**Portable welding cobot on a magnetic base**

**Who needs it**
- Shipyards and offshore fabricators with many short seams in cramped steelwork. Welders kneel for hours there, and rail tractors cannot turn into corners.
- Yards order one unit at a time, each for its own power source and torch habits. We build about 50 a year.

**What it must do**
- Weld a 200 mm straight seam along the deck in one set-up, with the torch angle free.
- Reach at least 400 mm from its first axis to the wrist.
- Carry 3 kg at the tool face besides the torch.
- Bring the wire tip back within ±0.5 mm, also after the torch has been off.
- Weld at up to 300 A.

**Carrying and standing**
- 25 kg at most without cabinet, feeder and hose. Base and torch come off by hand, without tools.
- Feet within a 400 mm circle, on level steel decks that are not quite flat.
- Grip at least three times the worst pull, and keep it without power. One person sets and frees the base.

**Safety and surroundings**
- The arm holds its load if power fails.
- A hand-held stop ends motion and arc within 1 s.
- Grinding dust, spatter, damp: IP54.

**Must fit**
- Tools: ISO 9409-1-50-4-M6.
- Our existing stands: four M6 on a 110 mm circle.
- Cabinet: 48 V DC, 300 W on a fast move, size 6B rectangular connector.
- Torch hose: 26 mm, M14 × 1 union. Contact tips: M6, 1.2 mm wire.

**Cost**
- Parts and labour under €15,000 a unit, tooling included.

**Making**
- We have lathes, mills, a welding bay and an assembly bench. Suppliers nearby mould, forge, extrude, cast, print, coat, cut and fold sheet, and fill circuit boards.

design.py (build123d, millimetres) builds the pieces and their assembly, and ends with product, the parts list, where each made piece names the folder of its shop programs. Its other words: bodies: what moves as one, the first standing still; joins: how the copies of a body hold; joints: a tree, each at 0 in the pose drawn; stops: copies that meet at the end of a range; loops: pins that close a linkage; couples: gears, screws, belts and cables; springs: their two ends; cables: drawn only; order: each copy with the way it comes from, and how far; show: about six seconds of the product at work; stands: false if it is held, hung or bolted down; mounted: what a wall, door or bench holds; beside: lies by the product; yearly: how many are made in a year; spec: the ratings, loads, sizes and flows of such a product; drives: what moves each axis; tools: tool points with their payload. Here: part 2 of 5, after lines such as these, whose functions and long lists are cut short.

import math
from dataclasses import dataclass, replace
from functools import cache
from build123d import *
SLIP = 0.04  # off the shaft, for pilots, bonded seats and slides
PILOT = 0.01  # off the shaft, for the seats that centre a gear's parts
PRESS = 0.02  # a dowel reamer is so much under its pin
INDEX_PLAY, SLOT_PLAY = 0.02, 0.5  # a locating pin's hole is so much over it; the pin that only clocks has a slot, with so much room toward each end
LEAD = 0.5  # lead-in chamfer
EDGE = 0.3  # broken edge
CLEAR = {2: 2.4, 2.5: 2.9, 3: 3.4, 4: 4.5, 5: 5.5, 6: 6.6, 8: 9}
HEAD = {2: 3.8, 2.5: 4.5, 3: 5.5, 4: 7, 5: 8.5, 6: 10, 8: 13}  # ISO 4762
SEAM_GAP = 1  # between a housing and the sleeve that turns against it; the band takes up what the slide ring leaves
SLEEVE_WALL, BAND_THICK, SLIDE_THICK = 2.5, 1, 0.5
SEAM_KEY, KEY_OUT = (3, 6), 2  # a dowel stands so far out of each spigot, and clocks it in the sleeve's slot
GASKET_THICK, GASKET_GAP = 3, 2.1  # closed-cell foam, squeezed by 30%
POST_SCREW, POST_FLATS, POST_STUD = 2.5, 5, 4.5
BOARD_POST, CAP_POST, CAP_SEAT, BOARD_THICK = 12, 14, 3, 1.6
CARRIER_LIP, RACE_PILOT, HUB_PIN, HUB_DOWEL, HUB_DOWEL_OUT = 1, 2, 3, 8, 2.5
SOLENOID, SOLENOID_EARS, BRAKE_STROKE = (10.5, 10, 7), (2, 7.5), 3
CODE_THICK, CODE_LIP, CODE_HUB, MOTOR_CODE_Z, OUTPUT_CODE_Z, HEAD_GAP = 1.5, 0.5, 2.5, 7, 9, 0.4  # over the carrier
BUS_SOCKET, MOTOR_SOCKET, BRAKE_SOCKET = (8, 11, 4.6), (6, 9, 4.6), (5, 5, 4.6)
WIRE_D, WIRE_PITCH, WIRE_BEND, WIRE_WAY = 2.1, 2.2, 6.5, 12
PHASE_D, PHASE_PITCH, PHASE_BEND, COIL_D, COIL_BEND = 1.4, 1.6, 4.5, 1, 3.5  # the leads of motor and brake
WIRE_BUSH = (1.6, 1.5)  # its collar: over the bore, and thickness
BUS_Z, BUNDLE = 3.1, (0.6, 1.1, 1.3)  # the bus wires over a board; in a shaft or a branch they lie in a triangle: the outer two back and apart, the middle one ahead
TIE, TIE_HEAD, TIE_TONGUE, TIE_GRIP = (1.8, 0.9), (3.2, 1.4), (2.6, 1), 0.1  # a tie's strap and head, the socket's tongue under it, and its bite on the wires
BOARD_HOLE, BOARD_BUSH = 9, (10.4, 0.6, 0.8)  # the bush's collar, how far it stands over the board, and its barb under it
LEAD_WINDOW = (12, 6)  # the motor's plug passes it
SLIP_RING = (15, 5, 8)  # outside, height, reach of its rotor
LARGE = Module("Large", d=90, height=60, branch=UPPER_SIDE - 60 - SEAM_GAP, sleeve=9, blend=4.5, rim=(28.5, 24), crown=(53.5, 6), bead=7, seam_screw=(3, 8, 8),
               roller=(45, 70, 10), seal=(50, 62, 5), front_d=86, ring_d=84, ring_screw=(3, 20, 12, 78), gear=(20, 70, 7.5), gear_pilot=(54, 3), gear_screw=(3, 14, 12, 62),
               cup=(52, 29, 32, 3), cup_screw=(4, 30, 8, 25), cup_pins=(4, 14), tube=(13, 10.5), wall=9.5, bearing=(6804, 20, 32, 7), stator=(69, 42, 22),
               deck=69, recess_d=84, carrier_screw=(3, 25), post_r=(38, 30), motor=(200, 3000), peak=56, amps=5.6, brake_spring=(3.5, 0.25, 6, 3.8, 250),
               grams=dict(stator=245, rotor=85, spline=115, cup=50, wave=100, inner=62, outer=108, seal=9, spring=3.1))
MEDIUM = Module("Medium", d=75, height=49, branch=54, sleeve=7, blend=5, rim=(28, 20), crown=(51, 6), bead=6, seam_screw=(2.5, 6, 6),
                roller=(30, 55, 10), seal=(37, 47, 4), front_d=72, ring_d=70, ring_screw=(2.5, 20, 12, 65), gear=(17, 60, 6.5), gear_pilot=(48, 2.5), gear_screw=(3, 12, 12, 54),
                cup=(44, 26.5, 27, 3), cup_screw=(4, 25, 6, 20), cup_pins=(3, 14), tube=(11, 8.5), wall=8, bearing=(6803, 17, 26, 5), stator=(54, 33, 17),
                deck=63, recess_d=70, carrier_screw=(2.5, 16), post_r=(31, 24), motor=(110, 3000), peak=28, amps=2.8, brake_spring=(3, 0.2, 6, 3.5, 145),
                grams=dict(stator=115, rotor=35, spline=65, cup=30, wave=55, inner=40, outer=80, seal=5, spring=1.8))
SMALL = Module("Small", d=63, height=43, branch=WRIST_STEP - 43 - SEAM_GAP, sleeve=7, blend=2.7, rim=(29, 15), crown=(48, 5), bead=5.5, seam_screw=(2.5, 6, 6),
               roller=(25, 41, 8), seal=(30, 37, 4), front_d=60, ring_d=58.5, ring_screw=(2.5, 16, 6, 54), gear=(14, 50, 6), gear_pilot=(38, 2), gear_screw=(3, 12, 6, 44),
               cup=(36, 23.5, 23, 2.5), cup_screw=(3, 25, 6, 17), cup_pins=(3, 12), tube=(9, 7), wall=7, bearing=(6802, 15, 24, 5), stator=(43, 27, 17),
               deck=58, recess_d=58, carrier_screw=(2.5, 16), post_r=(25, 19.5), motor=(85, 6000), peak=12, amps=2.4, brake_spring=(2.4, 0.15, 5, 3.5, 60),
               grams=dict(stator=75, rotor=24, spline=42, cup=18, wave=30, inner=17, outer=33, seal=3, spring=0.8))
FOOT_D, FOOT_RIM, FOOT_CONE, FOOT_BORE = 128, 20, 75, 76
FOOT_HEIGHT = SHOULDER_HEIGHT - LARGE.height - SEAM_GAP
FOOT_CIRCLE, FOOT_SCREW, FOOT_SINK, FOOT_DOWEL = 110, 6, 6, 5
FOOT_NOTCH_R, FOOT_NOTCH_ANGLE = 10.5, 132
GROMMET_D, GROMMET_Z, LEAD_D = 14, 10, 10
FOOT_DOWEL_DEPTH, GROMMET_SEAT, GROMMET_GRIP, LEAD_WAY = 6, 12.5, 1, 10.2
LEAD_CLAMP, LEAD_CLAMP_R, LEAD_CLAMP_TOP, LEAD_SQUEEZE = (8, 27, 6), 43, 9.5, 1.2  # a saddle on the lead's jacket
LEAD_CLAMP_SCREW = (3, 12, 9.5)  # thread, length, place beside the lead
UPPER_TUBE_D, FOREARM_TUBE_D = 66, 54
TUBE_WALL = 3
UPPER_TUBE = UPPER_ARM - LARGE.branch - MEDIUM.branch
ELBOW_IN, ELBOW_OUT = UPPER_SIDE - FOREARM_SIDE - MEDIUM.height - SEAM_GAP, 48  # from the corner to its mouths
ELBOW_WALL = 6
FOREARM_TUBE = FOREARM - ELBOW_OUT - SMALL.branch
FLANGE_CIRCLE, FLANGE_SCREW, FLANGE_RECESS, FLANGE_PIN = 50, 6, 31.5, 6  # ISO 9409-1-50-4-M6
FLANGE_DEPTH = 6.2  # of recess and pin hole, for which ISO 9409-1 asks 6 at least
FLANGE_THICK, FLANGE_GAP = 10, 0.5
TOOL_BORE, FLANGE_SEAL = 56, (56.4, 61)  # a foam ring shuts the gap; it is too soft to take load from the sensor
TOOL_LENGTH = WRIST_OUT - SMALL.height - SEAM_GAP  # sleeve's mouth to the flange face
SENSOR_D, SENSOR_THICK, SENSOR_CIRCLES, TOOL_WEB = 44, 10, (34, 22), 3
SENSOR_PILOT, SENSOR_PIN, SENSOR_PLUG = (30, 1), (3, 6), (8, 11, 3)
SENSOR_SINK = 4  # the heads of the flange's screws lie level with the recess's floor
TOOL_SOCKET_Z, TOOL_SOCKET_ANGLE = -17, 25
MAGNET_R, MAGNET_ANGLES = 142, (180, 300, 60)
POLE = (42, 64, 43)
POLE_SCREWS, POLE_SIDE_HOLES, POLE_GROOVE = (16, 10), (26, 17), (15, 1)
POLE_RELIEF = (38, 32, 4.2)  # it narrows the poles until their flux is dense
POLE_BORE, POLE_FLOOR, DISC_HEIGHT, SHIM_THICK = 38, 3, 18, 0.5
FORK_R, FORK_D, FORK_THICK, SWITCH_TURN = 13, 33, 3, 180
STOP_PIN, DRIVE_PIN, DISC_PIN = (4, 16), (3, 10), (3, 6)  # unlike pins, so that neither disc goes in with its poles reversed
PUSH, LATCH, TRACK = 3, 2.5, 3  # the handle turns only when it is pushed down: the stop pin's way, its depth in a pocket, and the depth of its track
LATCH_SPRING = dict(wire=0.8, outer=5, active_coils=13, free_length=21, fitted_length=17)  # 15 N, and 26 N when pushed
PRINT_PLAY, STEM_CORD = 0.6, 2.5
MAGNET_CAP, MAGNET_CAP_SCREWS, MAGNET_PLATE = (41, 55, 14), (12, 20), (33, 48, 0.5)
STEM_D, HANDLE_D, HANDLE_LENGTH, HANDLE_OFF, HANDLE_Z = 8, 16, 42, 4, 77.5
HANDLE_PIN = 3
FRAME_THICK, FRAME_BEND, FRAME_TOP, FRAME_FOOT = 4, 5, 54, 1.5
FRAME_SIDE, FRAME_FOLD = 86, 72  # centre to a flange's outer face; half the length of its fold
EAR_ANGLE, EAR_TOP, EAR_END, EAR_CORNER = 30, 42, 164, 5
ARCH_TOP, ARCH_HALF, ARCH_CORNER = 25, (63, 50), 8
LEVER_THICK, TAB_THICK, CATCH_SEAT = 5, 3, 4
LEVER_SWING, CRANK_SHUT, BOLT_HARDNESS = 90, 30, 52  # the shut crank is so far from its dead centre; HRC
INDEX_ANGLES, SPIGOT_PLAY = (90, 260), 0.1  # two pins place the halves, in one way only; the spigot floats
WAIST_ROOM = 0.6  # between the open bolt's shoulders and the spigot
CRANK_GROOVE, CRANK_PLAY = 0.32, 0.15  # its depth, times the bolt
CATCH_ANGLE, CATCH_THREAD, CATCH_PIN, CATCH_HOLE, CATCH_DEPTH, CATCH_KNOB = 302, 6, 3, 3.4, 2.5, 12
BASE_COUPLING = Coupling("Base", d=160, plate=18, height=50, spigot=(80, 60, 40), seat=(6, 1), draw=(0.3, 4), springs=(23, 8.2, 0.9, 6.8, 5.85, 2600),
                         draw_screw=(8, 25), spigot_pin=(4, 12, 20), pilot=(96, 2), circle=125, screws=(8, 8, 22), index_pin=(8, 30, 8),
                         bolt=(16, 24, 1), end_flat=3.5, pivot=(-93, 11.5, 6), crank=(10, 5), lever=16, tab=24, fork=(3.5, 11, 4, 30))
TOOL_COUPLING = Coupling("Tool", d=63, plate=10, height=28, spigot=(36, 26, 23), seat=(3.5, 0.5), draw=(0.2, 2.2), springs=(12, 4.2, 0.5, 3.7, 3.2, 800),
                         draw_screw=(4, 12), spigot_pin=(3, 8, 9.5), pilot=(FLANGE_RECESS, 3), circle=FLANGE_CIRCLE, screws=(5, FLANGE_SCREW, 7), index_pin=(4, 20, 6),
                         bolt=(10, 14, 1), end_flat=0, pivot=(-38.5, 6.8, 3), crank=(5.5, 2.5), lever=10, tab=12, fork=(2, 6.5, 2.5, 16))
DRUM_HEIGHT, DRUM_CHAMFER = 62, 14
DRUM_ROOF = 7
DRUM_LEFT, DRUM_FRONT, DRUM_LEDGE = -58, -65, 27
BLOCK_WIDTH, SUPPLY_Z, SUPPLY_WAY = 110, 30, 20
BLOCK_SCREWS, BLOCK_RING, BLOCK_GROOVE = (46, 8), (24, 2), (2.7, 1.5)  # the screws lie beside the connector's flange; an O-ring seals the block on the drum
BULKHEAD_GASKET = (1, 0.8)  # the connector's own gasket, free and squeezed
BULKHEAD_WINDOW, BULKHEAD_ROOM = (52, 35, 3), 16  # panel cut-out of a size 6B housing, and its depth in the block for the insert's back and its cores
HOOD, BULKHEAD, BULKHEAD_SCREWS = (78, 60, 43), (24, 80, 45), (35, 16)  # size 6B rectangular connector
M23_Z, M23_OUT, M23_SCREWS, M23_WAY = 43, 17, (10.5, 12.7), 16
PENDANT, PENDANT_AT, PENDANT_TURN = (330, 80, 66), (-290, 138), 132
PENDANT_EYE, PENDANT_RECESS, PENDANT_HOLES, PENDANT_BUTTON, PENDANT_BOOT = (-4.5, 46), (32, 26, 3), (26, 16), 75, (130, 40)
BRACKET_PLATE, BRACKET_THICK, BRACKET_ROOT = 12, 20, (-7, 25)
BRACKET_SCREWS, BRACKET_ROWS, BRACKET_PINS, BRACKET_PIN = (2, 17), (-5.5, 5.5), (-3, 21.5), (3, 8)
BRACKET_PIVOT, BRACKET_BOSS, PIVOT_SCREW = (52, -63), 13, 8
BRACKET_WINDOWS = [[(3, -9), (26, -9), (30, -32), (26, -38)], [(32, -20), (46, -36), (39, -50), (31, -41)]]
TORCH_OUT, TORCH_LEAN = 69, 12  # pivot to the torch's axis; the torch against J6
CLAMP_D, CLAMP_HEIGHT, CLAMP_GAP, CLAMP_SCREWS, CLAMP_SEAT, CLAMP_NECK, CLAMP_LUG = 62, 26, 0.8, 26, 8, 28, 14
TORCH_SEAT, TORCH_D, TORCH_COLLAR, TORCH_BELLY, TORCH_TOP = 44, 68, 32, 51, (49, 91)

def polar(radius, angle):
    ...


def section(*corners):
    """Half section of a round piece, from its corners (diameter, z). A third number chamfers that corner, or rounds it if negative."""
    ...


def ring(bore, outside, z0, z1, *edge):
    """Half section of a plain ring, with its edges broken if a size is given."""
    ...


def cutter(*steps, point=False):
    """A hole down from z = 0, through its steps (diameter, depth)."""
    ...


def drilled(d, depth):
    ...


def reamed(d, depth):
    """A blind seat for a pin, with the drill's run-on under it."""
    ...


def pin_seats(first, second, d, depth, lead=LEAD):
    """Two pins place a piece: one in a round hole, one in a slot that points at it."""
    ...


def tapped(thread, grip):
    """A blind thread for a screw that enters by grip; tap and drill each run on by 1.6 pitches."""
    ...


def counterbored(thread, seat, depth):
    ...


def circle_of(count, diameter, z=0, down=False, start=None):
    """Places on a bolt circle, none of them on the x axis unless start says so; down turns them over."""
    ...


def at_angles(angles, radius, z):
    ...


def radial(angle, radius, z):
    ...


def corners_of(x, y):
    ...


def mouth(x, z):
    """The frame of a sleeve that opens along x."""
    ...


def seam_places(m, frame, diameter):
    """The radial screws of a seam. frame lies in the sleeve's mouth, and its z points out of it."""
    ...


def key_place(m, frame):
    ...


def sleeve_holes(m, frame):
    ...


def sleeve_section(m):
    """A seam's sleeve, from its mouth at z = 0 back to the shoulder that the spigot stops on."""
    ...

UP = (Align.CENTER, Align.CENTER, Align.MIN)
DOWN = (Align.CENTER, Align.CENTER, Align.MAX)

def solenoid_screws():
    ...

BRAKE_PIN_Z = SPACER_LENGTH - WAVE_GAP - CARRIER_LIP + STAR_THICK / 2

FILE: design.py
@cache
def make_solenoid():
    length, width, height = SOLENOID
    with BuildPart() as solenoid:
        Box(length, width, height, align=(Align.MIN, Align.CENTER, Align.MIN))
        with BuildSketch(), Locations((SOLENOID_EARS[0], 0)):
            SlotCenterToCenter(2 * SOLENOID_EARS[1], 4, rotation=90)
        extrude(amount=1.5)
        with Locations(*solenoid_screws()):
            Hole(CLEAR[2] / 2)
        with Locations((0, 0, BRAKE_PIN_Z)):
            Cylinder(3.1 / 2, 2 * 8, rotation=(0, 90, 0), mode=Mode.SUBTRACT)
    return solenoid.part


@cache
def make_brake_pin():
    """Drawn in, as it stands under power."""
    with BuildPart() as pin:
        with BuildSketch(Plane.YZ.offset(-0.3)), Locations((0, BRAKE_PIN_Z)):
            Circle(3 / 2)
        extrude(amount=8.3)
        chamfer(pin.edges().sort_by(Axis.X)[0], EDGE)
    return pin.part


@cache
def make_post(length):
    with BuildPart() as post:
        with BuildSketch():
            RegularPolygon(POST_FLATS / 2, 6, major_radius=False, rotation=30)
        extrude(amount=length)
        Cylinder(POST_SCREW / 2, POST_STUD, align=DOWN)
        with Locations((0, 0, length)):
            Cylinder(POST_SCREW / 2, 7, align=DOWN, mode=Mode.SUBTRACT)
    return post.part


@cache
def make_socket(size, plugs=1):
    """A board socket with its keyed plugs, which are pressed in from above; the wires leave toward +x."""
    length, width, height = size
    with BuildPart() as socket:
        Box(length, width, height, align=UP)
        with Locations(*[(length / 2, width * (k / plugs - 0.5), height) for k in range(plugs + 1)]):
            Box(length * 1.6, 0.6, 2, mode=Mode.SUBTRACT)
        with Locations((-length / 4, 0, height)):
            Box(length / 4, width / 5, 1, mode=Mode.SUBTRACT)
    return socket.part


BUS_WIDTH = 2 * WIRE_PITCH + WIRE_D
TONGUE_Z = BUS_Z - WIRE_D / 2 - TIE_TONGUE[1]


@cache
def make_bus_socket():
    """The wires are tied down on its tongue, so that their twist ends there and not in the plugs."""
    with BuildPart() as socket:
        add(make_socket(BUS_SOCKET, 3))
        with Locations((BUS_SOCKET[0] / 2, 0, TONGUE_Z)):
            Box(TIE_TONGUE[0], BUS_WIDTH, TIE_TONGUE[1], align=(Align.MIN, Align.CENTER, Align.MIN))
    return socket.part


@cache
def make_cable_tie():
    """In the bus socket's frame, drawn tight round tongue and wires."""
    (width, strap), (head, high), top = TIE, TIE_HEAD, BUS_Z + WIRE_D / 2 - TIE_GRIP
    middle = (BUS_SOCKET[0] + TIE_TONGUE[0]) / 2
    with BuildPart() as tie:
        with BuildSketch(Plane.YZ.offset(middle)), Locations((0, (TONGUE_Z + top) / 2)):
            RectangleRounded(BUS_WIDTH + 2 * strap, top - TONGUE_Z + 2 * strap, strap)
            Rectangle(BUS_WIDTH, top - TONGUE_Z, mode=Mode.SUBTRACT)
        extrude(amount=width / 2, both=True)
        with Locations((middle + 0.4, 0, top + strap / 2)):
            Box(head, head, high + strap / 2, align=UP)
    return tie.part


@cache
def make_board_bush():
    """It is slit, snaps into the board round the wires, and leads them over the board's edge into the liner; z = 0 is the board's underside."""
    (collar, over, barb), bore = BOARD_BUSH, SMALL.liner[1]
    top = BOARD_THICK + over
    with BuildPart() as bush:
        revolve(section((bore, -barb), (BOARD_HOLE - 0.4, -barb), (BOARD_HOLE + 0.6, 0), (BOARD_HOLE, 0), (BOARD_HOLE, BOARD_THICK), (collar, BOARD_THICK), (collar, top),
                        (BOARD_HOLE - 0.6, top), (bore, 0, -2)), Axis.Z)
        Box(collar, 1, 3 * top, align=(Align.MIN, Align.CENTER, Align.CENTER), mode=Mode.SUBTRACT)
    return bush.part


@cache
def make_wire_liner(m):
    """It lines the output shaft and the code ring's lip, from the wire bush up to the board's bush."""
    outside, bore, start, end = m.liner
    with BuildPart() as liner:
        revolve(ring(bore, outside, start, end), Axis.Z)
    return liner.part


@cache
def make_lead_bush():
    """It is slit, goes round the motor's leads once their plug is through, and keeps them off the carrier's edge."""
    length, width = LEAD_WINDOW
    with BuildPart() as bush:
        for spare, amount in ((0.2, -4), (1.6, 1)):
            with BuildSketch():
                SlotOverall(length + spare, width + spare, rotation=90)
                SlotOverall(3 * PHASE_PITCH + 1, PHASE_D + 1, rotation=90, mode=Mode.SUBTRACT)
                Rectangle(0.2, length, align=(Align.CENTER, Align.MIN), mode=Mode.SUBTRACT)
            extrude(amount=amount)
    return bush.part


@cache
def make_wire_bush(m):
    """It lines the output flange up to the liner, which it keeps in, so that the twisting wires meet no metal."""
    seat, bore, (spare, thick), end = m.tube[0], m.liner[1], WIRE_BUSH, m.z_hub + 0.3
    with BuildPart() as bush:
        revolve(section((bore, m.z_heads - thick, -1), (seat + spare, m.z_heads - thick, 0.2), (seat + spare, m.z_heads), (seat + SLIP, m.z_heads), (seat + SLIP, m.z_race),
                        (seat - 0.2, m.z_race + RACE_PILOT), (seat - 0.2, end), (bore, end)), Axis.Z)
    return bush.part


@cache
def make_read_head(code_z):
    with BuildPart() as head:
        Box(3, 4, BOARD_POST - code_z - CODE_THICK - HEAD_GAP, align=UP)
    return head.part


@cache
def make_slip_ring_rotor():
    """Its ribbed end is pushed into the output shaft. The ribs are drawn as a plain seat"""
    reach, bore = SLIP_RING[2], SMALL.tube[1]
    with BuildPart() as rotor:
        revolve(section((0, -reach), (bore + SLIP, -reach, EDGE), (bore + SLIP, -2), (bore - SLIP, -2), (bore - SLIP, 3), (0, 3)), Axis.Z)
    return rotor.part


@cache
def make_slip_ring():
    d, height, _ = SLIP_RING
    with BuildPart() as stator:
        revolve(section((SMALL.tube[1] + 0.05, 0), (d, 0), (d, height, LEAD), (0, height), (0, 3.1), (SMALL.tube[1] + 0.05, 3.1)), Axis.Z)
    return stator.part


# ---- Links
def foot_notches():
    """They clear the way to the four screws."""
    flank, nose = polar(55, FOOT_NOTCH_ANGLE / 2), FOOT_NOTCH_R / math.sin(math.radians(FOOT_NOTCH_ANGLE / 2)) - FOOT_NOTCH_R + 6.5
    with BuildSketch() as notch:
        Polygon((-nose, 0), (flank[0] - nose, -flank[1]), (55, 0), (flank[0] - nose, flank[1]), align=None)
        fillet(notch.vertices().sort_by(Axis.X)[0], FOOT_NOTCH_R)
    return Sketch([place * notch.face() for place in circle_of(4, FOOT_CIRCLE, FOOT_RIM)])


FOOT_SEATS = circle_of(2, FOOT_CIRCLE, down=True)


def lead_clamp_pocket():
    """In the foot's underside, open to its bore."""
    with BuildSketch() as pocket, Locations((-LEAD_CLAMP_R - LEAD_CLAMP[0] / 2 - 0.5, 0)):
        RectangleRounded(3 * LEAD_CLAMP[0], LEAD_CLAMP[1] + 1, 3.2, align=(Align.MIN, Align.CENTER))
    return pocket.sketch


def lead_clamp_screws(z):
    return [Pos(-LEAD_CLAMP_R, side * LEAD_CLAMP_SCREW[2], z) * Rot(180, 0, 0) for side in (-1, 1)]


@cache
def make_lead_clamp():
    """In the foot's frame. It squeezes the lead into its way, so that no pull or twist reaches the plugs of J1."""
    length, width, height = LEAD_CLAMP
    with BuildPart() as clamp:
        with BuildSketch(Plane.XY.offset(LEAD_CLAMP_TOP)), Locations((-LEAD_CLAMP_R, 0)):
            RectangleRounded(length, width, 3)
        extrude(amount=-height)
        with Locations((-LEAD_CLAMP_R, 0, GROMMET_Z + LEAD_SQUEEZE)):
            Cylinder(LEAD_WAY / 2, length, rotation=(0, 90, 0), mode=Mode.SUBTRACT)
        with Locations(*lead_clamp_screws(0)):
            Hole(CLEAR[LEAD_CLAMP_SCREW[0]] / 2)
    return clamp.part


@cache
def make_foot():
    m, top = LARGE, FOOT_HEIGHT
    with BuildPart() as foot:
        revolve(section((FOOT_BORE, 0, LEAD), (FOOT_D, 0, 1), (FOOT_D, FOOT_RIM), (m.d, FOOT_CONE, -20), (m.d, top - m.sleeve), (m.sleeve_d, top - m.sleeve), (m.sleeve_d, top),
                        (m.spigot_d, top, LEAD), (m.spigot_d, top - m.sleeve), (FOOT_BORE, top - m.sleeve)), Axis.Z)
        extrude(foot_notches(), FOOT_CONE, mode=Mode.SUBTRACT)
        with Locations(*circle_of(4, FOOT_CIRCLE, FOOT_RIM)):
            add(counterbored(FOOT_SCREW, FOOT_SINK, FOOT_RIM + 1), mode=Mode.SUBTRACT)
        add(pin_seats(*FOOT_SEATS, FOOT_DOWEL + INDEX_PLAY, FOOT_DOWEL_DEPTH), mode=Mode.SUBTRACT)
        with Locations(radial(180, FOOT_D / 2, GROMMET_Z)):
            add([drilled(GROMMET_D, GROMMET_SEAT), cutter((LEAD_WAY, (FOOT_D - FOOT_BORE) / 2 + 2))], mode=Mode.SUBTRACT)
        extrude(lead_clamp_pocket(), LEAD_CLAMP_TOP, mode=Mode.SUBTRACT)
        with Locations(*lead_clamp_screws(LEAD_CLAMP_TOP)):
            add(tapped(LEAD_CLAMP_SCREW[0], LEAD_CLAMP_SCREW[1] - LEAD_CLAMP[2]), mode=Mode.SUBTRACT)
        add(sleeve_holes(m, Pos(0, 0, top)), mode=Mode.SUBTRACT)
    return foot.part


def tube_ends(length, turn=0):
    """The frames of the two sleeves that a tube enters."""
    return Pos(), Pos(0, 0, length) * Rot(180, 0, turn)


UPPER_ENDS, FOREARM_ENDS = tube_ends(UPPER_TUBE), tube_ends(FOREARM_TUBE, 180)


def link_tube(d, ends, first, second, flares):
    """A tube between two sleeves, with a flared collar and a spigot at each end. flares: (collar, flare) of each end."""
    bore, length, gap = d - 2 * TUBE_WALL, ends[1].position.Z, SEAM_GAP - SLIDE_THICK
    (collar_a, flare_a), (collar_b, flare_b) = flares
    mouth_a = max(first.spigot_d - 2 * first.seam_screw[1] + 4, bore)
    inside = [(mouth_a, -first.sleeve, LEAD)] if mouth_a == bore else [(bore, flare_a - 4), (mouth_a, 2), (mouth_a, -first.sleeve, LEAD)]
    with BuildPart() as tube:
        revolve(section((first.spigot_d - SLIP, -first.sleeve, LEAD), (first.spigot_d - SLIP, gap), (first.d, gap), (first.d, collar_a, -1.5), (d, flare_a, -0.7 * flare_a),
                        (d, length - flare_b, -0.7 * flare_b), (second.d, length - collar_b, -1.5), (second.d, length - gap), (second.spigot_d - SLIP, length - gap),
                        (second.spigot_d - SLIP, length + second.sleeve, LEAD), (bore, length + second.sleeve, LEAD), *inside), Axis.Z)
        for m, frame, inner in zip((first, second), ends, (mouth_a, bore)):
            wall = (m.spigot_d - inner) / 2 + 0.5
            with Locations(*seam_places(m, frame, m.spigot_d)):
                add(cutter((m.seam_screw[0], wall)), mode=Mode.SUBTRACT)
            with Locations(key_place(m, frame)):
                add(cutter((SEAM_KEY[0] - PRESS, wall)), mode=Mode.SUBTRACT)
    return tube.part


@cache
def make_upper_tube():
    return link_tube(UPPER_TUBE_D, UPPER_ENDS, LARGE, MEDIUM, ((3.5, 17), (3.5, 9)))


@cache
def make_forearm_tube():
    return link_tube(FOREARM_TUBE_D, FOREARM_ENDS, SMALL, SMALL, ((3.5, 9), (3.5, 9)))


ELBOW_MOUTHS = (Pos(0, 0, ELBOW_IN), mouth(ELBOW_OUT, 0))


@cache
def elbow_bend(wall=0):
    """The quarter bend from J3's sleeve to the forearm's, or with wall the room in it."""
    x, z = ELBOW_OUT - SMALL.sleeve, ELBOW_IN - MEDIUM.sleeve
    with BuildPart() as bend:
        for k in range(9):
            angle = 90 * k / 8
            share = math.sin(math.radians(angle)) ** 2
            along, down = polar(x + share * (z - x), angle)
            with BuildSketch(Plane((x - along, 0, z - down), x_dir=(along, 0, down), z_dir=(down, 0, -along))):
                Circle(MEDIUM.r + share * (SMALL.r - MEDIUM.r) - wall)
        loft()
    return bend.part


@cache
def make_elbow():
    sleeves = []
    for m, frame in zip((MEDIUM, SMALL), ELBOW_MOUTHS):
        with BuildPart() as sleeve:
            revolve(sleeve_section(m), Axis.Z)
            add(sleeve_holes(m, Pos()), mode=Mode.SUBTRACT)
        sleeves.append(frame * sleeve.part)
    with BuildPart() as elbow:
        add(elbow_bend())
        add(elbow_bend(ELBOW_WALL), mode=Mode.SUBTRACT)
        add(sleeves)
    return elbow.part


SENSOR_Z = -TOOL_LENGTH + FLANGE_THICK + 2  # the sensor's lower face, under the tool body's mouth
SENSOR_PINS = (Pos(SENSOR_CIRCLES[0] / 2, 0, SENSOR_THICK), Pos(*polar(SENSOR_CIRCLES[1] / 2, 45)) * Rot(180, 0, 0))  # one clocks it to the body, one the flange to it


@cache
def make_tool_body():
    m, end, web = SMALL, -TOOL_LENGTH + FLANGE_THICK + FLANGE_GAP, SENSOR_Z + SENSOR_THICK
    seat = end - FLANGE_GAP + GASKET_GAP
    with BuildPart() as body:
        revolve(section((m.spigot_d, 0, LEAD), (m.sleeve_d, 0), (m.sleeve_d, -m.sleeve), (m.d, -m.sleeve), (m.d, end, EDGE), (FLANGE_SEAL[1], end), (FLANGE_SEAL[1], seat), (TOOL_BORE, seat),
                        (TOOL_BORE, web - 1), (SENSOR_D, web - 1, EDGE), (SENSOR_D, web),
                        (16, web), (16, web + TOOL_WEB), (m.spigot_d - 3, web + TOOL_WEB), (m.spigot_d - 3, -m.sleeve), (m.spigot_d, -m.sleeve)), Axis.Z)
        with Locations(*circle_of(4, SENSOR_CIRCLES[0])):
            Hole(CLEAR[4] / 2)
        with Locations(SENSOR_PINS[0]):
            Hole((SENSOR_PIN[0] - PRESS) / 2)
        with Locations(radial(TOOL_SOCKET_ANGLE, m.r, TOOL_SOCKET_Z)):
            add(cutter((8, 6)), mode=Mode.SUBTRACT)
        add(sleeve_holes(m, Pos()), mode=Mode.SUBTRACT)
    return body.part


@cache
def make_tool_flange():
    """ISO 9409-1-50-4-M6; z = 0 is its face."""
    (pilot, depth), seat = SENSOR_PILOT, SENSOR_Z + TOOL_LENGTH
    with BuildPart() as flange:
        revolve(section((0, FLANGE_DEPTH), (FLANGE_RECESS, FLANGE_DEPTH), (FLANGE_RECESS, 0, LEAD), (SMALL.d, 0, 1), (SMALL.d, FLANGE_THICK, LEAD), (pilot + 5, FLANGE_THICK), (pilot + 5, seat + depth, EDGE),
                        (pilot, seat + depth, EDGE), (pilot, seat), (0, seat)), Axis.Z)
        with Locations(SENSOR_PINS[1]):
            Hole((SENSOR_PIN[0] - PRESS) / 2)
        with Locations(*circle_of(4, FLANGE_CIRCLE)):
            Hole(FLANGE_SCREW / 2)
        with Locations(Pos(FLANGE_CIRCLE / 2, 0, 0) * Rot(180, 0, 0)):
            add(reamed(FLANGE_PIN, FLANGE_DEPTH - 0.5), mode=Mode.SUBTRACT)
        with Locations(*circle_of(4, SENSOR_CIRCLES[1], FLANGE_DEPTH, down=True, start=0)):
            add(counterbored(4, SENSOR_SINK, FLANGE_THICK), mode=Mode.SUBTRACT)
    return flange.part


@cache
def make_flange_seal():
    with BuildPart() as seal:
        revolve(ring(*FLANGE_SEAL, 0, GASKET_THICK), Axis.Z)
    return seal.part


@cache
def make_force_sensor():
    pilot, outside, back = SENSOR_PILOT[0] - PILOT, SENSOR_D - PILOT, SENSOR_PILOT[1] + 0.5
    with BuildPart() as sensor:
        revolve(section((0, 0), (pilot, 0, 0.2), (pilot, back), (outside, back, EDGE), (outside, SENSOR_THICK, EDGE), (0, SENSOR_THICK)), Axis.Z)
        with Locations(*circle_of(4, SENSOR_CIRCLES[0], SENSOR_THICK), *circle_of(4, SENSOR_CIRCLES[1], down=True, start=0)):
            add(cutter((4, 8)), mode=Mode.SUBTRACT)
        with Locations(*SENSOR_PINS):
            add(cutter((SENSOR_PIN[0], SENSOR_PIN[1] / 2 + 0.5)), mode=Mode.SUBTRACT)
        with Locations((0, 0, SENSOR_THICK)):  # its socket, with the plugs of slip ring and tool socket
            Box(*SENSOR_PLUG, align=UP)
    return sensor.part


@cache
def make_tool_socket():
    with BuildPart() as socket:
        revolve(section((0, -6), (8, -6), (8, 0), (10.5, 0), (10.5, 1), (9, 1), (9, 3.5, LEAD), (0, 3.5)), Axis.Z)
    return socket.part


# ---- Magnetic base
EAR_FOLD = (FRAME_SIDE * math.cos(math.radians(EAR_ANGLE)) - POLE[1] / 2 - FRAME_THICK) / math.sin(math.radians(EAR_ANGLE)) - FRAME_BEND * math.tan(math.radians(EAR_ANGLE / 2))  # where an ear's bend starts
EAR_ROOT = EAR_FOLD * math.cos(math.radians(EAR_ANGLE)) + (FRAME_SIDE + FRAME_BEND) * math.sin(math.radians(EAR_ANGLE))  # where it ends, along the magnet's radius


def flange_outline():
    """A flange between its ears, seen from outside: x along it, y up."""
    with BuildSketch() as flange:
        top = FRAME_TOP - FRAME_THICK - FRAME_BEND
        half = [(0, ARCH_TOP), (ARCH_HALF[1], ARCH_TOP), (ARCH_HALF[0], FRAME_FOOT), (EAR_FOLD, FRAME_FOOT), (EAR_FOLD, EAR_TOP), (FRAME_FOLD, EAR_TOP), (FRAME_FOLD, top)]
        Polygon(*half[1:], *[(-x, y) for x, y in half[:0:-1]], align=None)
        fillet(flange.vertices().filter_by_position(Axis.Y, ARCH_TOP, ARCH_TOP), ARCH_CORNER)
    return flange.sketch


def ear_outline():
    """An ear: x along the magnet's radius, y up."""
    with BuildSketch() as ear:
        with Locations((EAR_ROOT, FRAME_FOOT)):
            Rectangle(EAR_END - EAR_ROOT, EAR_TOP - FRAME_FOOT, align=Align.MIN)
        fillet(ear.vertices().group_by(Axis.X)[-1], EAR_CORNER)
        with Locations(*[(MAGNET_R + side * POLE_SCREWS[0], POLE_SCREWS[1]) for side in (-1, 1)]):
            Circle(CLEAR[6] / 2, mode=Mode.SUBTRACT)
    return ear.sketch


def index_places(c, z=0):
    return at_angles(INDEX_ANGLES, c.circle / 2, z)


def index_seats(c):
    return [place * Rot(180, 0, 0) for place in index_places(c)]


def deck_outline():
    """The flat top; its folds face 0, 120 and 240 degrees."""
    c, fold = BASE_COUPLING, FRAME_SIDE - FRAME_THICK - FRAME_BEND
    with BuildSketch() as deck:
        Polygon(*[tuple((Rot(0, 0, turn) * Pos(fold, side * FRAME_FOLD)).position)[:2] for turn in (0, 120, 240) for side in (-1, 1)], align=None)
        Circle(c.spigot[1] / 2, mode=Mode.SUBTRACT)
        with Locations(*circle_of(4, c.circle)):
            Circle(CLEAR[c.screws[0]] / 2, mode=Mode.SUBTRACT)
        with Locations(*index_places(c)):
            Circle(c.index_pin[0] / 2 + 0.15, mode=Mode.SUBTRACT)
    return deck.sketch

@cache
def make_base_frame():
    t, fold, z_fold = FRAME_THICK, FRAME_SIDE - FRAME_THICK - FRAME_BEND, FRAME_TOP - FRAME_THICK - FRAME_BEND
    with BuildPart() as ear:
        with BuildSketch(Plane.XZ.offset(-EAR_FOLD)), Locations((FRAME_SIDE - t, FRAME_FOOT)):
            Rectangle(t, EAR_TOP - FRAME_FOOT, align=Align.MIN)
        revolve(axis=Axis((FRAME_SIDE + FRAME_BEND, EAR_FOLD, 0), (0, 0, -1)), revolution_arc=EAR_ANGLE)
        extrude(Rot(0, 0, 90 - EAR_ANGLE) * Plane.XZ.offset(POLE[1] / 2).location * ear_outline(), t)
    with BuildPart() as side:
        with BuildSketch(Plane.YZ.offset(fold)), Locations((0, FRAME_TOP - t / 2)):
            Rectangle(2 * FRAME_FOLD, t)
        revolve(axis=Axis((fold, 0, z_fold), (0, 1, 0)), revolution_arc=90)
        extrude(Plane.YZ.offset(FRAME_SIDE - t) * flange_outline(), t)
        add([ear.part, ear.part.mirror(Plane.XZ)])
    with BuildPart() as frame:
        extrude(Pos(0, 0, FRAME_TOP - t) * deck_outline(), t)
        with PolarLocations(0, 3):
            add(side.part)
    return frame.part


def pole_screws(y):
    return [Pos(x, side * y, POLE_SCREWS[1]) * Rot(-90 * side, 0, 0) for side in (-1, 1) for x in (-POLE_SCREWS[0], POLE_SCREWS[0])]


def pole_relief():
    """What is cut back in the sole, between the poles."""
    with BuildSketch() as relief:
        Rectangle(POLE[0] + 20, POLE_GROOVE[0])
        RectangleRounded(*POLE_RELIEF)
    return relief.sketch


@cache
def make_pole_housing():
    """Its thin front and back walls saturate, so its two ends are the poles."""
    depth, width, height = POLE
    with BuildPart() as pole:
        Box(depth, width, height, align=UP)
        chamfer(pole.edges().filter_by(Axis.Z), LEAD)
        extrude(pole_relief(), POLE_GROOVE[1], mode=Mode.SUBTRACT)
        with Locations((0, 0, height)):
            add(cutter((POLE_BORE + 2, -0.5), (POLE_BORE, LEAD), (POLE_BORE, height - POLE_FLOOR)), mode=Mode.SUBTRACT)
        with Locations(*pole_screws(width / 2)):
            add(tapped(6, 12 - FRAME_THICK), mode=Mode.SUBTRACT)
        with Locations(*[Pos(depth / 2, side * POLE_SIDE_HOLES[0], POLE_SIDE_HOLES[1]) * Rot(0, 90, 0) for side in (-1, 1)]):
            add(tapped(3, 4), mode=Mode.SUBTRACT)
        with Locations(*[Pos(0, 0, height) * place for place in corners_of(*MAGNET_CAP_SCREWS)]):
            add(tapped(3, 6), mode=Mode.SUBTRACT)
        with Locations((0, FORK_R)):
            Hole((DISC_PIN[0] - PRESS) / 2)
    return pole.part


DISC_TOP = POLE_FLOOR + 2 * DISC_HEIGHT + SHIM_THICK
FORK_Z, FORK_TOP = DISC_TOP + PUSH, DISC_TOP + PUSH + FORK_THICK
FORK_PINS = ((STOP_PIN, 90), (DRIVE_PIN, 270))  # each with its angle; both lie on the line of the poles
STEM_GROOVE = 1.24 * STEM_CORD  # the O-ring's room, which squeezes it by a fifth


@cache
def make_magnet_disc(turning):
    """A groove marks its north pole, and takes the pin that keys it."""
    d, pins = (POLE_BORE - 0.3, FORK_PINS) if turning else (POLE_BORE - 0.1, ((DISC_PIN, 90),))
    with BuildPart() as disc:
        revolve(section((0, 0), (d, 0, LEAD), (d, DISC_HEIGHT, LEAD), (0, DISC_HEIGHT)), Axis.Z)
        with BuildSketch():
            for (pin, _), angle in pins:
                with Locations(*at_angles([angle], FORK_R + 4, 0)):
                    SlotCenterToCenter(8.2, pin + 0.1)
        extrude(amount=DISC_HEIGHT, mode=Mode.SUBTRACT)
    return disc.part


@cache
def make_magnet_shim():
    with BuildPart() as shim:
        Cylinder(POLE_BORE / 2 - 0.3, SHIM_THICK, align=UP)
    return shim.part


def spindle_section():
    """The latch spring stands in a well in its lower end."""
    top, stem, well, z_spring = HANDLE_Z + 4, STEM_D - SLIP, LATCH_SPRING["outer"] + 0.3, DISC_TOP + LATCH_SPRING["fitted_length"]
    return section((0, z_spring), (well, z_spring), (well, FORK_Z), (FORK_D, FORK_Z, EDGE), (FORK_D, FORK_TOP, EDGE), (stem, FORK_TOP), (stem, top, LEAD), (0, top))


@cache
def make_magnet_spindle():
    with BuildPart() as spindle:
        revolve(spindle_section(), Axis.Z)
        for (pin, _), angle in FORK_PINS:
            with Locations(polar(FORK_R, angle)):
                Hole((pin - PRESS) / 2)
        with Locations(Pos(0, 0, HANDLE_Z) * Rot(0, 90, 0)):
            Hole((HANDLE_PIN - PRESS) / 2)
    return spindle.part


@cache
def make_latch_spring():
    with BuildPart() as spring:
        revolve(ring(LATCH_SPRING["outer"] - 2 * LATCH_SPRING["wire"], LATCH_SPRING["outer"], 0, LATCH_SPRING["fitted_length"]), Axis.Z)
    return spring.part


@cache
def make_magnet_cap():
    """Its spigot holds the turning disc down. The spring lifts the stop pin into a pocket at either end of the track."""
    depth, width, height = MAGNET_CAP
    roof, wide = FORK_TOP - POLE[2], STOP_PIN[0] + PRINT_PLAY
    short = math.degrees((PRINT_PLAY / 2 - 0.02) / FORK_R)  # the pockets are wide for the pin, but their far sides are the stops
    with BuildPart() as cap:
        with BuildSketch():
            RectangleRounded(depth, width, 3)
        extrude(amount=height, taper=3.5)
        fillet(cap.edges().group_by(Axis.Z)[-1], 1.5)
        revolve(ring(FORK_D + PRINT_PLAY, POLE_BORE - PRINT_PLAY, DISC_TOP + 0.4 - POLE[2], 0), Axis.Z)
        Cylinder((FORK_D + PRINT_PLAY) / 2, roof, align=UP, mode=Mode.SUBTRACT)
        with BuildSketch():  # the stop pin's track
            with BuildLine():
                track = CenterArc((0, 0), FORK_R, 90 - SWITCH_TURN + short, SWITCH_TURN - 2 * short)
            trace(line_width=wide + 0.4)
        extrude(amount=roof + TRACK, mode=Mode.SUBTRACT)
        with Locations(track @ 0, track @ 1):
            Cylinder(wide / 2, roof + TRACK + LATCH + 0.5, align=UP, mode=Mode.SUBTRACT)
        with Locations((0, 0, height)):
            add(cutter((STEM_D + 1.6 * STEM_CORD, STEM_GROOVE), (STEM_D + PRINT_PLAY, STEM_GROOVE), (STEM_D + PRINT_PLAY, height + 1)), mode=Mode.SUBTRACT)
        with Locations(*[Pos(0, 0, height) * place for place in corners_of(*MAGNET_CAP_SCREWS)]):
            add(counterbored(3, 4, height + 1), mode=Mode.SUBTRACT)
    return cap.part


@cache
def make_magnet_plate():
    with BuildPart() as plate:
        with BuildSketch():
            RectangleRounded(*MAGNET_PLATE[:2], 3)
            Circle(STEM_D / 2 + 0.25, mode=Mode.SUBTRACT)
        extrude(amount=MAGNET_PLATE[2])
    return plate.part


@cache
def make_magnet_handle():
    """Along z, with the stem's hole toward -y."""
    a, b = HANDLE_OFF - HANDLE_LENGTH / 2, HANDLE_OFF + HANDLE_LENGTH / 2
    with BuildPart() as handle:
        revolve(section((0, a), (HANDLE_D, a, -3), (HANDLE_D, b, -3), (0, b)), Axis.Z)
        with Locations(radial(270, HANDLE_D / 2, 0)):
            add(drilled(STEM_D, HANDLE_D / 2 + 4.2), mode=Mode.SUBTRACT)
        with Locations(Rot(0, 90, 0)):
            Hole(HANDLE_PIN / 2)
    return handle.part


@cache
def make_o_ring(bore, cord):
    with BuildPart() as seal:
        Torus((bore + cord) / 2, cord / 2)
    return seal.part


# ---- Hand couplings
@cache
def make_spigot(c):
    """As it stands when locked, with the lips of its slots on the bolt."""
    outside, bore, height = c.spigot
    (depth, floor), (bolt, z_bolt, _), (pin, _, pin_r) = c.seat, c.bolt, c.spigot_pin
    way, under = CLEAR[c.draw_screw[0]], c.draw[0] - depth
    with BuildPart() as spigot:
        revolve(section((way, under), (outside - SPIGOT_PLAY, under, LEAD), (outside - SPIGOT_PLAY, height, 1), (bore, height, LEAD), (bore, floor), (way, floor)), Axis.Z)
        with Locations((0, 0, z_bolt - SLIP / 2)):
            Cylinder(bolt / 2, c.d, rotation=(0, 90, 0), mode=Mode.SUBTRACT)
            Box(c.d, bolt / 2 + 1, height, align=UP, mode=Mode.SUBTRACT)  # the bolt's waists pass here
        with Locations((0, pin_r)):
            Hole((pin + SPIGOT_PLAY) / 2)
    return spigot.part


def spigot_plate_section(c):
    outside, depth = c.spigot[0], c.seat[0]
    return section((0, -c.plate), (c.d, -c.plate, LEAD), (c.d, 0, LEAD), (outside, 0, LEAD), (outside, -depth), (0, -depth))


@cache
def make_spigot_plate(c):
    with BuildPart() as plate:
        revolve(spigot_plate_section(c), Axis.Z)
        Hole(c.draw_screw[0] / 2)
        with Locations(*circle_of(4, c.circle)):
            Hole(c.screws[0] / 2)
        with Locations(*index_places(c)):
            Hole((c.index_pin[0] - PRESS) / 2)
        with Locations((0, c.spigot_pin[2])):
            Hole((c.spigot_pin[0] - PRESS) / 2)
    return plate.part


@cache
def make_draw_springs(c):
    """Two nests of three discs, rim to rim, as they stand when locked. They are drawn as one piece"""
    outside, bore, thick, _, height, _ = c.springs
    cone, land = height / 2 - 3 * thick, bore + 0.15 * outside
    with BuildPart() as stack:
        revolve(section((bore, 0), (land, 0), (outside, cone), (outside, height - cone), (land, height), (bore, height)), Axis.Z)
    return stack.part


def fork_screws(c, x):
    return [Pos(x, 0, c.bolt[1] + side * c.ear_z) * Rot(0, -90, 0) for side in (-1, 1)]


@cache
def make_coupling_socket(c):
    """It is shut at the top, so that no dust from the deck gets into the drum."""
    outside, _, height = c.spigot
    pilot, top = c.pilot[0] - SLIP, c.height + c.pilot[1]
    _, _, thread, length = c.fork
    with BuildPart() as socket:
        revolve(section((outside, 0, 1), (c.d, 0, LEAD), (c.d, c.height, LEAD), (pilot, c.height), (pilot, top, LEAD), (0, top), (0, height + 1), (outside, height + 1)), Axis.Z)
        with Locations((c.flat_x, 0, 0)):
            Box(c.r, c.d, 2 * top, align=(Align.MAX, Align.CENTER, Align.CENTER), mode=Mode.SUBTRACT)
        if c.end_flat:
            split(bisect_by=Plane.YZ.offset(c.r - c.end_flat), keep=Keep.BOTTOM)
        with Locations((0, 0, c.bolt[1])):
            Cylinder(c.bolt[0] / 2, c.d + 2, rotation=(0, 90, 0), mode=Mode.SUBTRACT)
        with Locations(*circle_of(4, c.circle, down=True)):
            add(counterbored(c.screws[1], c.screws[2], c.height + 1), mode=Mode.SUBTRACT)
        add(pin_seats(*index_seats(c), c.index_pin[0] + INDEX_PLAY, c.index_pin[2], c.index_pin[0] / 8), mode=Mode.SUBTRACT)
        with Locations(*fork_screws(c, c.flat_x)):
            add(tapped(thread, length + c.fork_x + thread + 0.5 - c.flat_x), mode=Mode.SUBTRACT)
        with Locations(radial(CATCH_ANGLE, c.r, c.bolt[1])):
            add(drilled(CATCH_HOLE, CATCH_DEPTH + 0.2), mode=Mode.SUBTRACT)
        if c is TOOL_COUPLING:
            with Locations((FLANGE_CIRCLE / 2, 0, c.height)):
                add(reamed(FLANGE_PIN - PRESS, 4), mode=Mode.SUBTRACT)
    return socket.part


def cross_bolt_section(c, spare=0):
    """Along z, which is the coupling's x. Drawn out by one stroke, its two waists stand under the spigot's slots, clear of the round bore at the bolt's flanks too. spare is left on it for grinding."""
    d, waist, tail, tip = c.bolt[0] - SLIP, c.bolt[0] / 2, c.crank_at[0] - 1.2 * c.crank[1], c.r - c.end_flat + c.bolt[2]
    (outside, bore, _), (lift, ramp) = c.spigot, c.draw
    far, near = outside / 2 + WAIST_ROOM, round(math.sqrt(bore ** 2 - c.bolt[0] ** 2) / 2 - WAIST_ROOM, 1)
    waists = [corner for start, end in ((c.stroke - far, c.stroke - near), (c.stroke + near, c.stroke + far))
              for corner in ((d + spare, start - ramp), (d + spare - 3 * lift, start, EDGE), (waist, start), (waist, end), (d + spare, end))]
    return section((0, tail), (d + spare, tail, LEAD), *waists, (d + spare, tip, c.bolt[0] / 10), (0, tip))


@cache
def make_cross_bolt(c):
    d, half = c.bolt[0], cross_bolt_section(c)
    tail = half.bounding_box().min.Z
    with BuildPart() as bolt:
        revolve(half, Axis.Z)
        with Locations((0, 0, tail)):
            Box(d + 1, d, c.web_x + c.stroke * 0.7 - tail, align=(Align.CENTER, Align.MIN, Align.MIN), mode=Mode.SUBTRACT)
        with Locations((0, 0, c.crank_at[0])):
            Box(d + 1, 2 * CRANK_GROOVE * c.bolt[0], c.crank[1] + CRANK_PLAY, mode=Mode.SUBTRACT)  # the crank pin's groove
    return bolt.part


@cache
def make_lever(c):
    """z = 0 is the bolt's axis. Its heel meets the fork when the bolt is out."""
    x, y, pin = c.pivot
    inner, outer, hub = c.r + 0.02, c.r + LEVER_THICK, pin + 0.5
    heel = (Pos(x, y) * Rot(0, 0, LEVER_SWING) * Pos(c.web_x - x, pin - 1)).position
    joins_arc = math.degrees(math.atan2(y, x - hub) + math.acos(outer / math.hypot(x - hub, y)))
    face, back = c.r + CATCH_SEAT, c.r + CATCH_SEAT - TAB_THICK
    end, tab = CATCH_ANGLE + math.degrees(c.tab / 3 / c.r), lambda out, along: tuple((Rot(0, 0, CATCH_ANGLE) * Pos(out, along)).position)[:2]
    with BuildPart() as lever:
        with BuildSketch() as outline:
            with BuildLine():
                Polyline((-inner, 0), (-inner, y), (heel.X, heel.Y), (x - hub, y + hub), (x - hub, y), polar(outer, joins_arc))
                CenterArc((0, 0), outer, joins_arc, CATCH_ANGLE - joins_arc)
                Polyline(polar(outer, CATCH_ANGLE), tab(outer, c.tab), tab(back, c.tab), tab(back, 2 * c.tab / 3), polar(inner, end))
                CenterArc((0, 0), inner, 180, end - 180)
            make_face()
            with Locations(*at_angles([CATCH_ANGLE], face, 0)):  # the flat that the catch stands on
                Rectangle(LEVER_THICK, c.r, align=(Align.MIN, Align.CENTER), mode=Mode.SUBTRACT)
            fillet([outline.vertices().sort_by_distance(corner)[0] for corner in (tab(face, c.tab), tab(back, c.tab))], 1)
        extrude(amount=c.lever / 2, both=True)
        with Locations((-c.r / 2, -c.bolt[0], 0.05)):
            Box(c.r, c.d, c.lever, align=(Align.MAX, Align.MIN, Align.MAX), mode=Mode.SUBTRACT)
        with Locations((x, y)):
            Hole(pin / 2 + 0.025)
        with Locations(c.crank_at):
            Hole((c.crank[1] - PRESS) / 2)
        with Locations(radial(CATCH_ANGLE, face, 0)):
            add(cutter((CATCH_THREAD, CATCH_SEAT + 0.5)), mode=Mode.SUBTRACT)
    return lever.part


@cache
def make_fork(c):
    x, y, pin = c.pivot
    _, ear, thread, _ = c.fork
    front, back, slot = -0.7 * c.bolt[0], y + 2.5 * pin, c.lever + 0.4
    with BuildPart() as fork:
        with BuildSketch(Plane.XY.offset(c.bolt[1])), Locations((c.fork_x, front)):
            Rectangle(c.flat_x - c.fork_x, back - front, align=Align.MIN)
        extrude(amount=slot / 2 + ear, both=True)
        with Locations((c.web_x, 0, c.bolt[1])):
            Box(c.r, c.d, slot, align=(Align.MAX, Align.CENTER, Align.CENTER), mode=Mode.SUBTRACT)
            Cylinder(c.bolt[0] / 2 + 0.25, c.r, rotation=(0, 90, 0), mode=Mode.SUBTRACT)
        with Locations((x, y)):
            Hole((pin - PRESS) / 2)
        with Locations(*fork_screws(c, c.fork_x)):
            add(counterbored(thread, thread + 0.5, c.flat_x - c.fork_x + 1), mode=Mode.SUBTRACT)
    return fork.part


@cache
def make_catch_body():
    with BuildPart() as body:
        revolve(section((CATCH_PIN + 0.05, 0.4 - CATCH_SEAT), (CATCH_THREAD, 0.4 - CATCH_SEAT), (CATCH_THREAD, 0), (8, 0), (8, 1), (CATCH_PIN + 0.05, 1)), Axis.Z)
    return body.part


@cache
def make_catch_knob():
    tip = -CATCH_SEAT - CATCH_DEPTH
    with BuildPart() as knob:
        revolve(section((0, tip), (CATCH_PIN, tip, EDGE), (CATCH_PIN, 1), (7, 1), (7, 2), (CATCH_KNOB, 2.5), (CATCH_KNOB, 5, -1), (0, 5)), Axis.Z)
    return knob.part


# ---- Adapter drum and connectors, in the drum's frame
def on_left(x):
    return Pos(x, 0, SUPPLY_Z) * Plane((0, 0, 0), x_dir=(0, 1, 0), z_dir=(-1, 0, 0)).location


M23_PLACE = Pos(-2, DRUM_FRONT, M23_Z) * Rot(90, 0, 0)
BLOCK_THICK = BASE_COUPLING.r + DRUM_LEFT


@cache
def make_drum():
    c = BASE_COUPLING
    room = c.pilot[0]
    with BuildPart() as drum:
        revolve(section((room, 0, LEAD), (c.d, 0, LEAD), (c.d, DRUM_HEIGHT, DRUM_CHAMFER), (0, DRUM_HEIGHT), (0, DRUM_HEIGHT - DRUM_ROOF), (room, DRUM_HEIGHT - DRUM_ROOF)), Axis.Z)
        split(bisect_by=Plane.YZ.offset(DRUM_LEFT))
        with Locations((0, DRUM_FRONT, DRUM_LEDGE)):
            Box(c.d, c.r, DRUM_HEIGHT, align=(Align.CENTER, Align.MAX, Align.MIN), mode=Mode.SUBTRACT)
        with Locations(*circle_of(4, c.circle, down=True)):
            add(tapped(c.screws[1], 12), mode=Mode.SUBTRACT)
        with Locations(*circle_of(4, FOOT_CIRCLE, DRUM_HEIGHT)):
            add(tapped(FOOT_SCREW, 11), mode=Mode.SUBTRACT)
        with Locations(*circle_of(2, FOOT_CIRCLE, DRUM_HEIGHT)):
            add(reamed(FOOT_DOWEL - PRESS, 5.5), mode=Mode.SUBTRACT)
        with Locations(on_left(DRUM_LEFT)):
            add(cutter((SUPPLY_WAY, 13)), mode=Mode.SUBTRACT)
            with Locations(*corners_of(*BLOCK_SCREWS)):
                add(tapped(5, 8), mode=Mode.SUBTRACT)
        with Locations(M23_PLACE):
            add(cutter((M23_WAY, 20)), mode=Mode.SUBTRACT)
            with Locations(*corners_of(*M23_SCREWS)):
                add(tapped(2.5, 5), mode=Mode.SUBTRACT)
    return drum.part


def block_groove():
    """The O-ring's groove round the cable's way."""
    with BuildSketch() as groove:
        Circle(BLOCK_RING[0] / 2 + BLOCK_GROOVE[0])
        Circle(BLOCK_RING[0] / 2, mode=Mode.SUBTRACT)
    return groove.sketch


@cache
def make_connector_block():
    """z = 0 lies on the drum; y points down."""
    with BuildPart() as block:
        with BuildSketch(), Locations((0, SUPPLY_Z - DRUM_HEIGHT / 2)):
            RectangleRounded(BLOCK_WIDTH, DRUM_HEIGHT - 0.4, 1)
        extrude(amount=BLOCK_THICK)
        Hole(SUPPLY_WAY / 2)
        extrude(block_groove(), BLOCK_GROOVE[1], mode=Mode.SUBTRACT)
        with BuildSketch(Plane.XY.offset(BLOCK_THICK)):
            RectangleRounded(*BULKHEAD_WINDOW)
        extrude(amount=-BULKHEAD_ROOM, mode=Mode.SUBTRACT)
        with Locations((0, 0, BLOCK_THICK)):
            with Locations(*corners_of(*BLOCK_SCREWS)):
                add(counterbored(5, BLOCK_THICK - 12, BLOCK_THICK + 1), mode=Mode.SUBTRACT)
            with Locations(*corners_of(*BULKHEAD_SCREWS)):
                add(tapped(4, 8), mode=Mode.SUBTRACT)
    return block.part


@cache
def make_bulkhead():
    height, length, width = BULKHEAD
    with BuildPart() as bulkhead:
        with BuildSketch():
            RectangleRounded(length, width, 4)
        extrude(amount=4)
        with BuildSketch():
            RectangleRounded(HOOD[1], HOOD[2], 4)
        extrude(amount=height)
        with Locations(*corners_of(*BULKHEAD_SCREWS)):
            Hole(CLEAR[4] / 2)
        Hole(SUPPLY_WAY / 2)
    return bulkhead.part


@cache
def make_bulkhead_gasket():
    with BuildPart() as gasket:
        with BuildSketch():
            RectangleRounded(*BULKHEAD[1:], 4)
            RectangleRounded(*BULKHEAD_WINDOW, mode=Mode.SUBTRACT)
            with Locations(*corners_of(*BULKHEAD_SCREWS)):
                Circle(CLEAR[4] / 2, mode=Mode.SUBTRACT)
        extrude(amount=BULKHEAD_GASKET[0])
    return gasket.part


@cache
def make_hood():
    length, width, height = HOOD
    with BuildPart() as hood:
        for z, across, high in ((0, width, height), (34, width, height), (38, width - 3, height - 2), (length, width - 16, height - 2)):
            with BuildSketch(Plane.XY.offset(z)):
                RectangleRounded(across, high, 4)
        loft(ruled=True)
        chamfer(hood.edges().group_by(Axis.Z)[-1], 1.5)
        with Locations(*[place * Pos(0, 0, 34) for place in corners_of(width / 2 - 14, height / 2 - 0.5)]):  # grip ribs
            Box(3, 2, length - 36, align=UP)
        with Locations((0, 0, 7)):
            Cylinder(3, width + 5, rotation=(0, 90, 0))
        Hole(20 / 2)
    return hood.part


@cache
def make_hood_lever():
    """The locking stirrup: a cheek on each side, and the grip across the top."""
    half, top = HOOD[1] / 2, -HOOD[2] / 2
    with BuildPart() as lever:
        with BuildSketch(Plane.YZ) as cheek:
            Polygon((6, 9), (6, 26), (-4, 27), (-6, 36), (top - 2, 30), (top - 14, 26), (top - 14, 17), (top - 2, 13), align=None)
            fillet(cheek.vertices(), 2)
        extrude(amount=half + 2, both=True)
        with Locations((0, top - 3, 0)):
            Box(2 * half, 60, 100, align=(Align.CENTER, Align.MIN, Align.CENTER), mode=Mode.SUBTRACT)
    return lever.part


@cache
def make_gland():
    with BuildPart() as gland:
        revolve(section((13.2, -7), (20, -7), (20, 0), (26, 0), (26, 3, LEAD), (19, 3), (19, 33, 1.5), (13.2, 33)), Axis.Z)
        for z, length, flats in ((3, 7, 22), (19, 10, 20)):
            with BuildSketch(Plane.XY.offset(z)):
                RegularPolygon(flats / 2, 6, major_radius=False)
                Circle(13.2 / 2, mode=Mode.SUBTRACT)
            extrude(amount=length)
    return gland.part


@cache
def make_tag():
    with BuildPart() as tag:
        with BuildSketch():
            with Locations((0, -26)):
                SlotOverall(60, 10.5, rotation=90)
            Circle(2, mode=Mode.SUBTRACT)
        extrude(amount=0.5, both=True)
    return tag.part


@cache
def make_m23_socket():
    """z points out of the drum; the plug screws on toward -x. Its back is a flat cover on two screws, which runs out toward the plug."""
    top = M23_OUT + 13
    with BuildPart() as arm:
        revolve(section((0, 0), (20, 0), (20, 14), (27, 17), (27, 23, LEAD), (23, 23), (23, 33), (0, 33)), Axis.Z)
    with BuildPart() as socket:
        with BuildSketch():
            RectangleRounded(27, 31, 3)
        extrude(amount=3)
        revolve(section((0, 0), (26, 0), (26, top - 4.4), (25.2, top - 4.4), (25.2, top - 4), (26, top - 4), (26, top, 2), (0, top)), Axis.Z)
        add(Pos(0, 0, M23_OUT) * Rot(0, -90, 0) * arm.part)
        with BuildSketch(Plane.XY.offset(M23_OUT)):
            Polygon((-4, -10), (-4, 10), (-18, 6), (-18, -6), align=None)
        extrude(amount=top - M23_OUT)
        with Locations(*[(*polar(9, angle), top) for angle in (-60, 60)]):
            Hole(2.2, 1.6)
            Cylinder(1.8, 1.6, align=(Align.CENTER, Align.CENTER, Align.MAX))
            Hole(0.8, 1)
        with Locations(*corners_of(*M23_SCREWS)):
            Hole(CLEAR[2.5] / 2)
    return socket.part


@cache
def make_m23_plug():
    with BuildPart() as plug:
        revolve(section((23, 0), (27, 0, LEAD), (27, 25, LEAD), (24, 25), (24, 27), (26.5, 27), (26.5, 33), (25, 33), (25, 64), (22, 64), (22, 78, 2), (LEAD_D + 0.2, 78), (LEAD_D + 0.2, 60), (0, 60), (0, 11), (23, 11)), Axis.Z)
        with BuildSketch(Plane.XY.offset(64)):
            RegularPolygon(23 / 2, 6, major_radius=False)
            Circle(10, mode=Mode.SUBTRACT)
        extrude(amount=11)
        with PolarLocations(27 / 2, 12), Locations((0, 0, 12)):
            Box(1, 2.5, 18, mode=Mode.SUBTRACT)
    return plug.part


@cache
def make_grommet():
    with BuildPart() as grommet:
        revolve(section((LEAD_D, -12), (GROMMET_D + GROMMET_GRIP, -12, LEAD), (GROMMET_D + GROMMET_GRIP, 0), (17, 0), (17, 3, LEAD), (13, 8), (LEAD_D, 8)), Axis.Z)
    return grommet.part


@cache
def make_pendant():
    """The hand control lies on its back; x runs from its lanyard eye to its cable."""
    (length, width, height), (eye_x, eye_z), (across, high, deep) = PENDANT, PENDANT_EYE, PENDANT_RECESS
    with BuildPart() as case:
        for x, inset in ((0, 3), (14, 0), (length - 40, 0), (length, 7)):
            with BuildSketch(Plane.YZ.offset(x)):
                half = width / 2 - inset
                side = [(half - 8, inset / 2), (half, 10), (half, 48), (half - 3, 49), (half - 7, height - inset / 2)]
                Polygon(*side, *[(-y, z) for y, z in side[::-1]], align=None)
        loft(ruled=True)
        with BuildSketch(Plane.YZ), Locations((0, eye_z + 3 - high / 2)):
            RectangleRounded(across, high, 2)
        extrude(amount=deep, mode=Mode.SUBTRACT)
        with Locations(*[Pos(0, side * PENDANT_HOLES[0], PENDANT_HOLES[1]) * Rot(0, -90, 0) for side in (-1, 1)]):
            add(cutter((3.5, 8)), mode=Mode.SUBTRACT)
        with BuildSketch(Plane.XY.offset(eye_z - 1.5)), Locations((eye_x + 2, 0)):
            Circle(7.5)
            with Locations((-2, 0)):
                Circle(3, mode=Mode.SUBTRACT)
        extrude(amount=3)
    return case.part


@cache
def make_stop_button():
    with BuildPart() as button:
        revolve(section((0, 0), (22, 0), (22, 3), (30, 3), (30, 10, -3), (0, 10)), Axis.Z)
    return button.part


@cache
def make_pendant_boot():
    length = PENDANT_BOOT[0]
    with BuildPart() as boot:
        revolve(section((0, 0), (36, 0), (35, 45), (21, length, 2), (14.2, length), (14.2, length - 15), (0, length - 15)), Axis.Z)
    return boot.part


# ---- Bracket and torch
BRACKET_SEATS = [Pos(x, 0) * Rot(180, 0, 0) for x in BRACKET_PINS]


def bracket_screws(z, columns=BRACKET_SCREWS):
    return [Pos(x, y, z) for x in columns for y in BRACKET_ROWS]


@cache
def make_bracket_plate():
    c = TOOL_COUPLING
    with BuildPart() as plate:
        revolve(section((0, 0), (c.d, 0, LEAD), (c.d, BRACKET_PLATE, LEAD), (0, BRACKET_PLATE)), Axis.Z)
        with Locations(*circle_of(4, c.circle, down=True)):
            add(counterbored(c.screws[0], 5.5, BRACKET_PLATE + 1), mode=Mode.SUBTRACT)
        with Locations(*bracket_screws(BRACKET_PLATE)):
            add(counterbored(4, 4.5, BRACKET_PLATE + 1), mode=Mode.SUBTRACT)
        add(pin_seats(*index_places(c, BRACKET_PLATE), c.index_pin[0] + INDEX_PLAY, c.index_pin[1] - c.index_pin[2] - c.plate), mode=Mode.SUBTRACT)
        add(pin_seats(*BRACKET_SEATS, BRACKET_PIN[0] + INDEX_PLAY, BRACKET_PIN[1] / 2, EDGE), mode=Mode.SUBTRACT)
    return plate.part


def bracket_lap():
    """The room for the clamp's lug."""
    with BuildSketch(Plane.XZ) as lap, Locations(BRACKET_PIVOT):
        Circle(BRACKET_BOSS + 0.5)
        Rectangle(40, 2 * BRACKET_BOSS + 1, rotation=-TORCH_LEAN, align=(Align.MIN, Align.CENTER))
    return lap.sketch


@cache
def make_bracket_arm():
    """In the xz plane, with its root on z = 0; the boss keeps the front half of the thickness."""
    x, z = BRACKET_PIVOT
    with BuildPart() as arm:
        with BuildSketch(Plane.XZ) as outline:
            left, right = BRACKET_ROOT
            Polygon((left, 0), (left, -4), (x - 9, z - 9), (x + 10, z + 6), (right, -4), (right, 0), align=None)
            with Locations(BRACKET_PIVOT):
                Circle(BRACKET_BOSS)
            fillet([outline.vertices().sort_by_distance(corner)[0] for corner in ((right, -4), (x - 9, z - 9), (x + 10, z + 6))], 6)
            with BuildSketch(mode=Mode.SUBTRACT) as windows:
                for corners in BRACKET_WINDOWS:
                    Polygon(*corners, align=None)
                fillet(windows.vertices(), 2.1)
        extrude(amount=BRACKET_THICK / 2, both=True)
        extrude(bracket_lap(), -BRACKET_THICK, mode=Mode.SUBTRACT)
        with Locations(Pos(x, -BRACKET_THICK / 2, z) * Rot(90, 0, 0)):
            add(counterbored(PIVOT_SCREW, 4, BRACKET_THICK / 2 + 1), mode=Mode.SUBTRACT)
        with Locations(*bracket_screws(0, BRACKET_SCREWS[:1])):
            add(tapped(4, 8.5), mode=Mode.SUBTRACT)
        with Locations(*bracket_screws(0, BRACKET_SCREWS[1:])):  # these run into the window
            add(cutter((4, 9.5)), mode=Mode.SUBTRACT)
        with Locations(*[(x, 0) for x in BRACKET_PINS]):
            add(reamed(BRACKET_PIN[0] - PRESS, BRACKET_PIN[1] / 2), mode=Mode.SUBTRACT)
    return arm.part


def clamp_screws(x):
    return [Pos(x, side * CLAMP_SCREWS, 0) * Rot(0, 90, 0) for side in (-1, 1)]


@cache
def make_torch_clamp():
    with BuildPart() as clamp:
        with BuildSketch() as outline:
            Circle(CLAMP_D / 2)
            Rectangle(TORCH_OUT - CLAMP_NECK, 2 * CLAMP_LUG, align=(Align.MAX, Align.CENTER))
            Rectangle(TORCH_OUT + BRACKET_BOSS + 1, CLAMP_LUG, align=(Align.MAX, Align.MIN))
            corners = outline.vertices().filter_by_position(Axis.X, CLAMP_NECK - TORCH_OUT - 1, -1)
            fillet([corner for corner in corners if corner.X > -CLAMP_D / 2 or abs(corner.Y) < 1], 4.5)
            Circle(TORCH_SEAT / 2, mode=Mode.SUBTRACT)
            split(bisect_by=Plane.YZ.offset(-CLAMP_GAP / 2), keep=Keep.BOTTOM)
        extrude(amount=CLAMP_HEIGHT / 2, both=True)
        with BuildSketch(Plane.XZ), Locations((-TORCH_OUT, 0)):
            Circle(BRACKET_BOSS)
            Rectangle(TORCH_OUT, CLAMP_HEIGHT, align=(Align.MIN, Align.CENTER))
        extrude(amount=CLAMP_D, both=True, mode=Mode.INTERSECT)
        with Locations(Pos(-TORCH_OUT, 0, 0) * Rot(90, 0, 0)):
            Hole(PIVOT_SCREW / 2)
        with Locations(*clamp_screws(0)):
            add(cutter((4, CLAMP_SCREWS)), mode=Mode.SUBTRACT)
    return clamp.part


def clamp_seats():
    """The screw heads' pockets, open to the side."""
    with BuildSketch(Plane.YZ.offset(CLAMP_SEAT)) as seats, PolarLocations(CLAMP_SCREWS + 5, 2):
        SlotCenterToCenter(10, HEAD[4] + 0.5)
    return seats.sketch
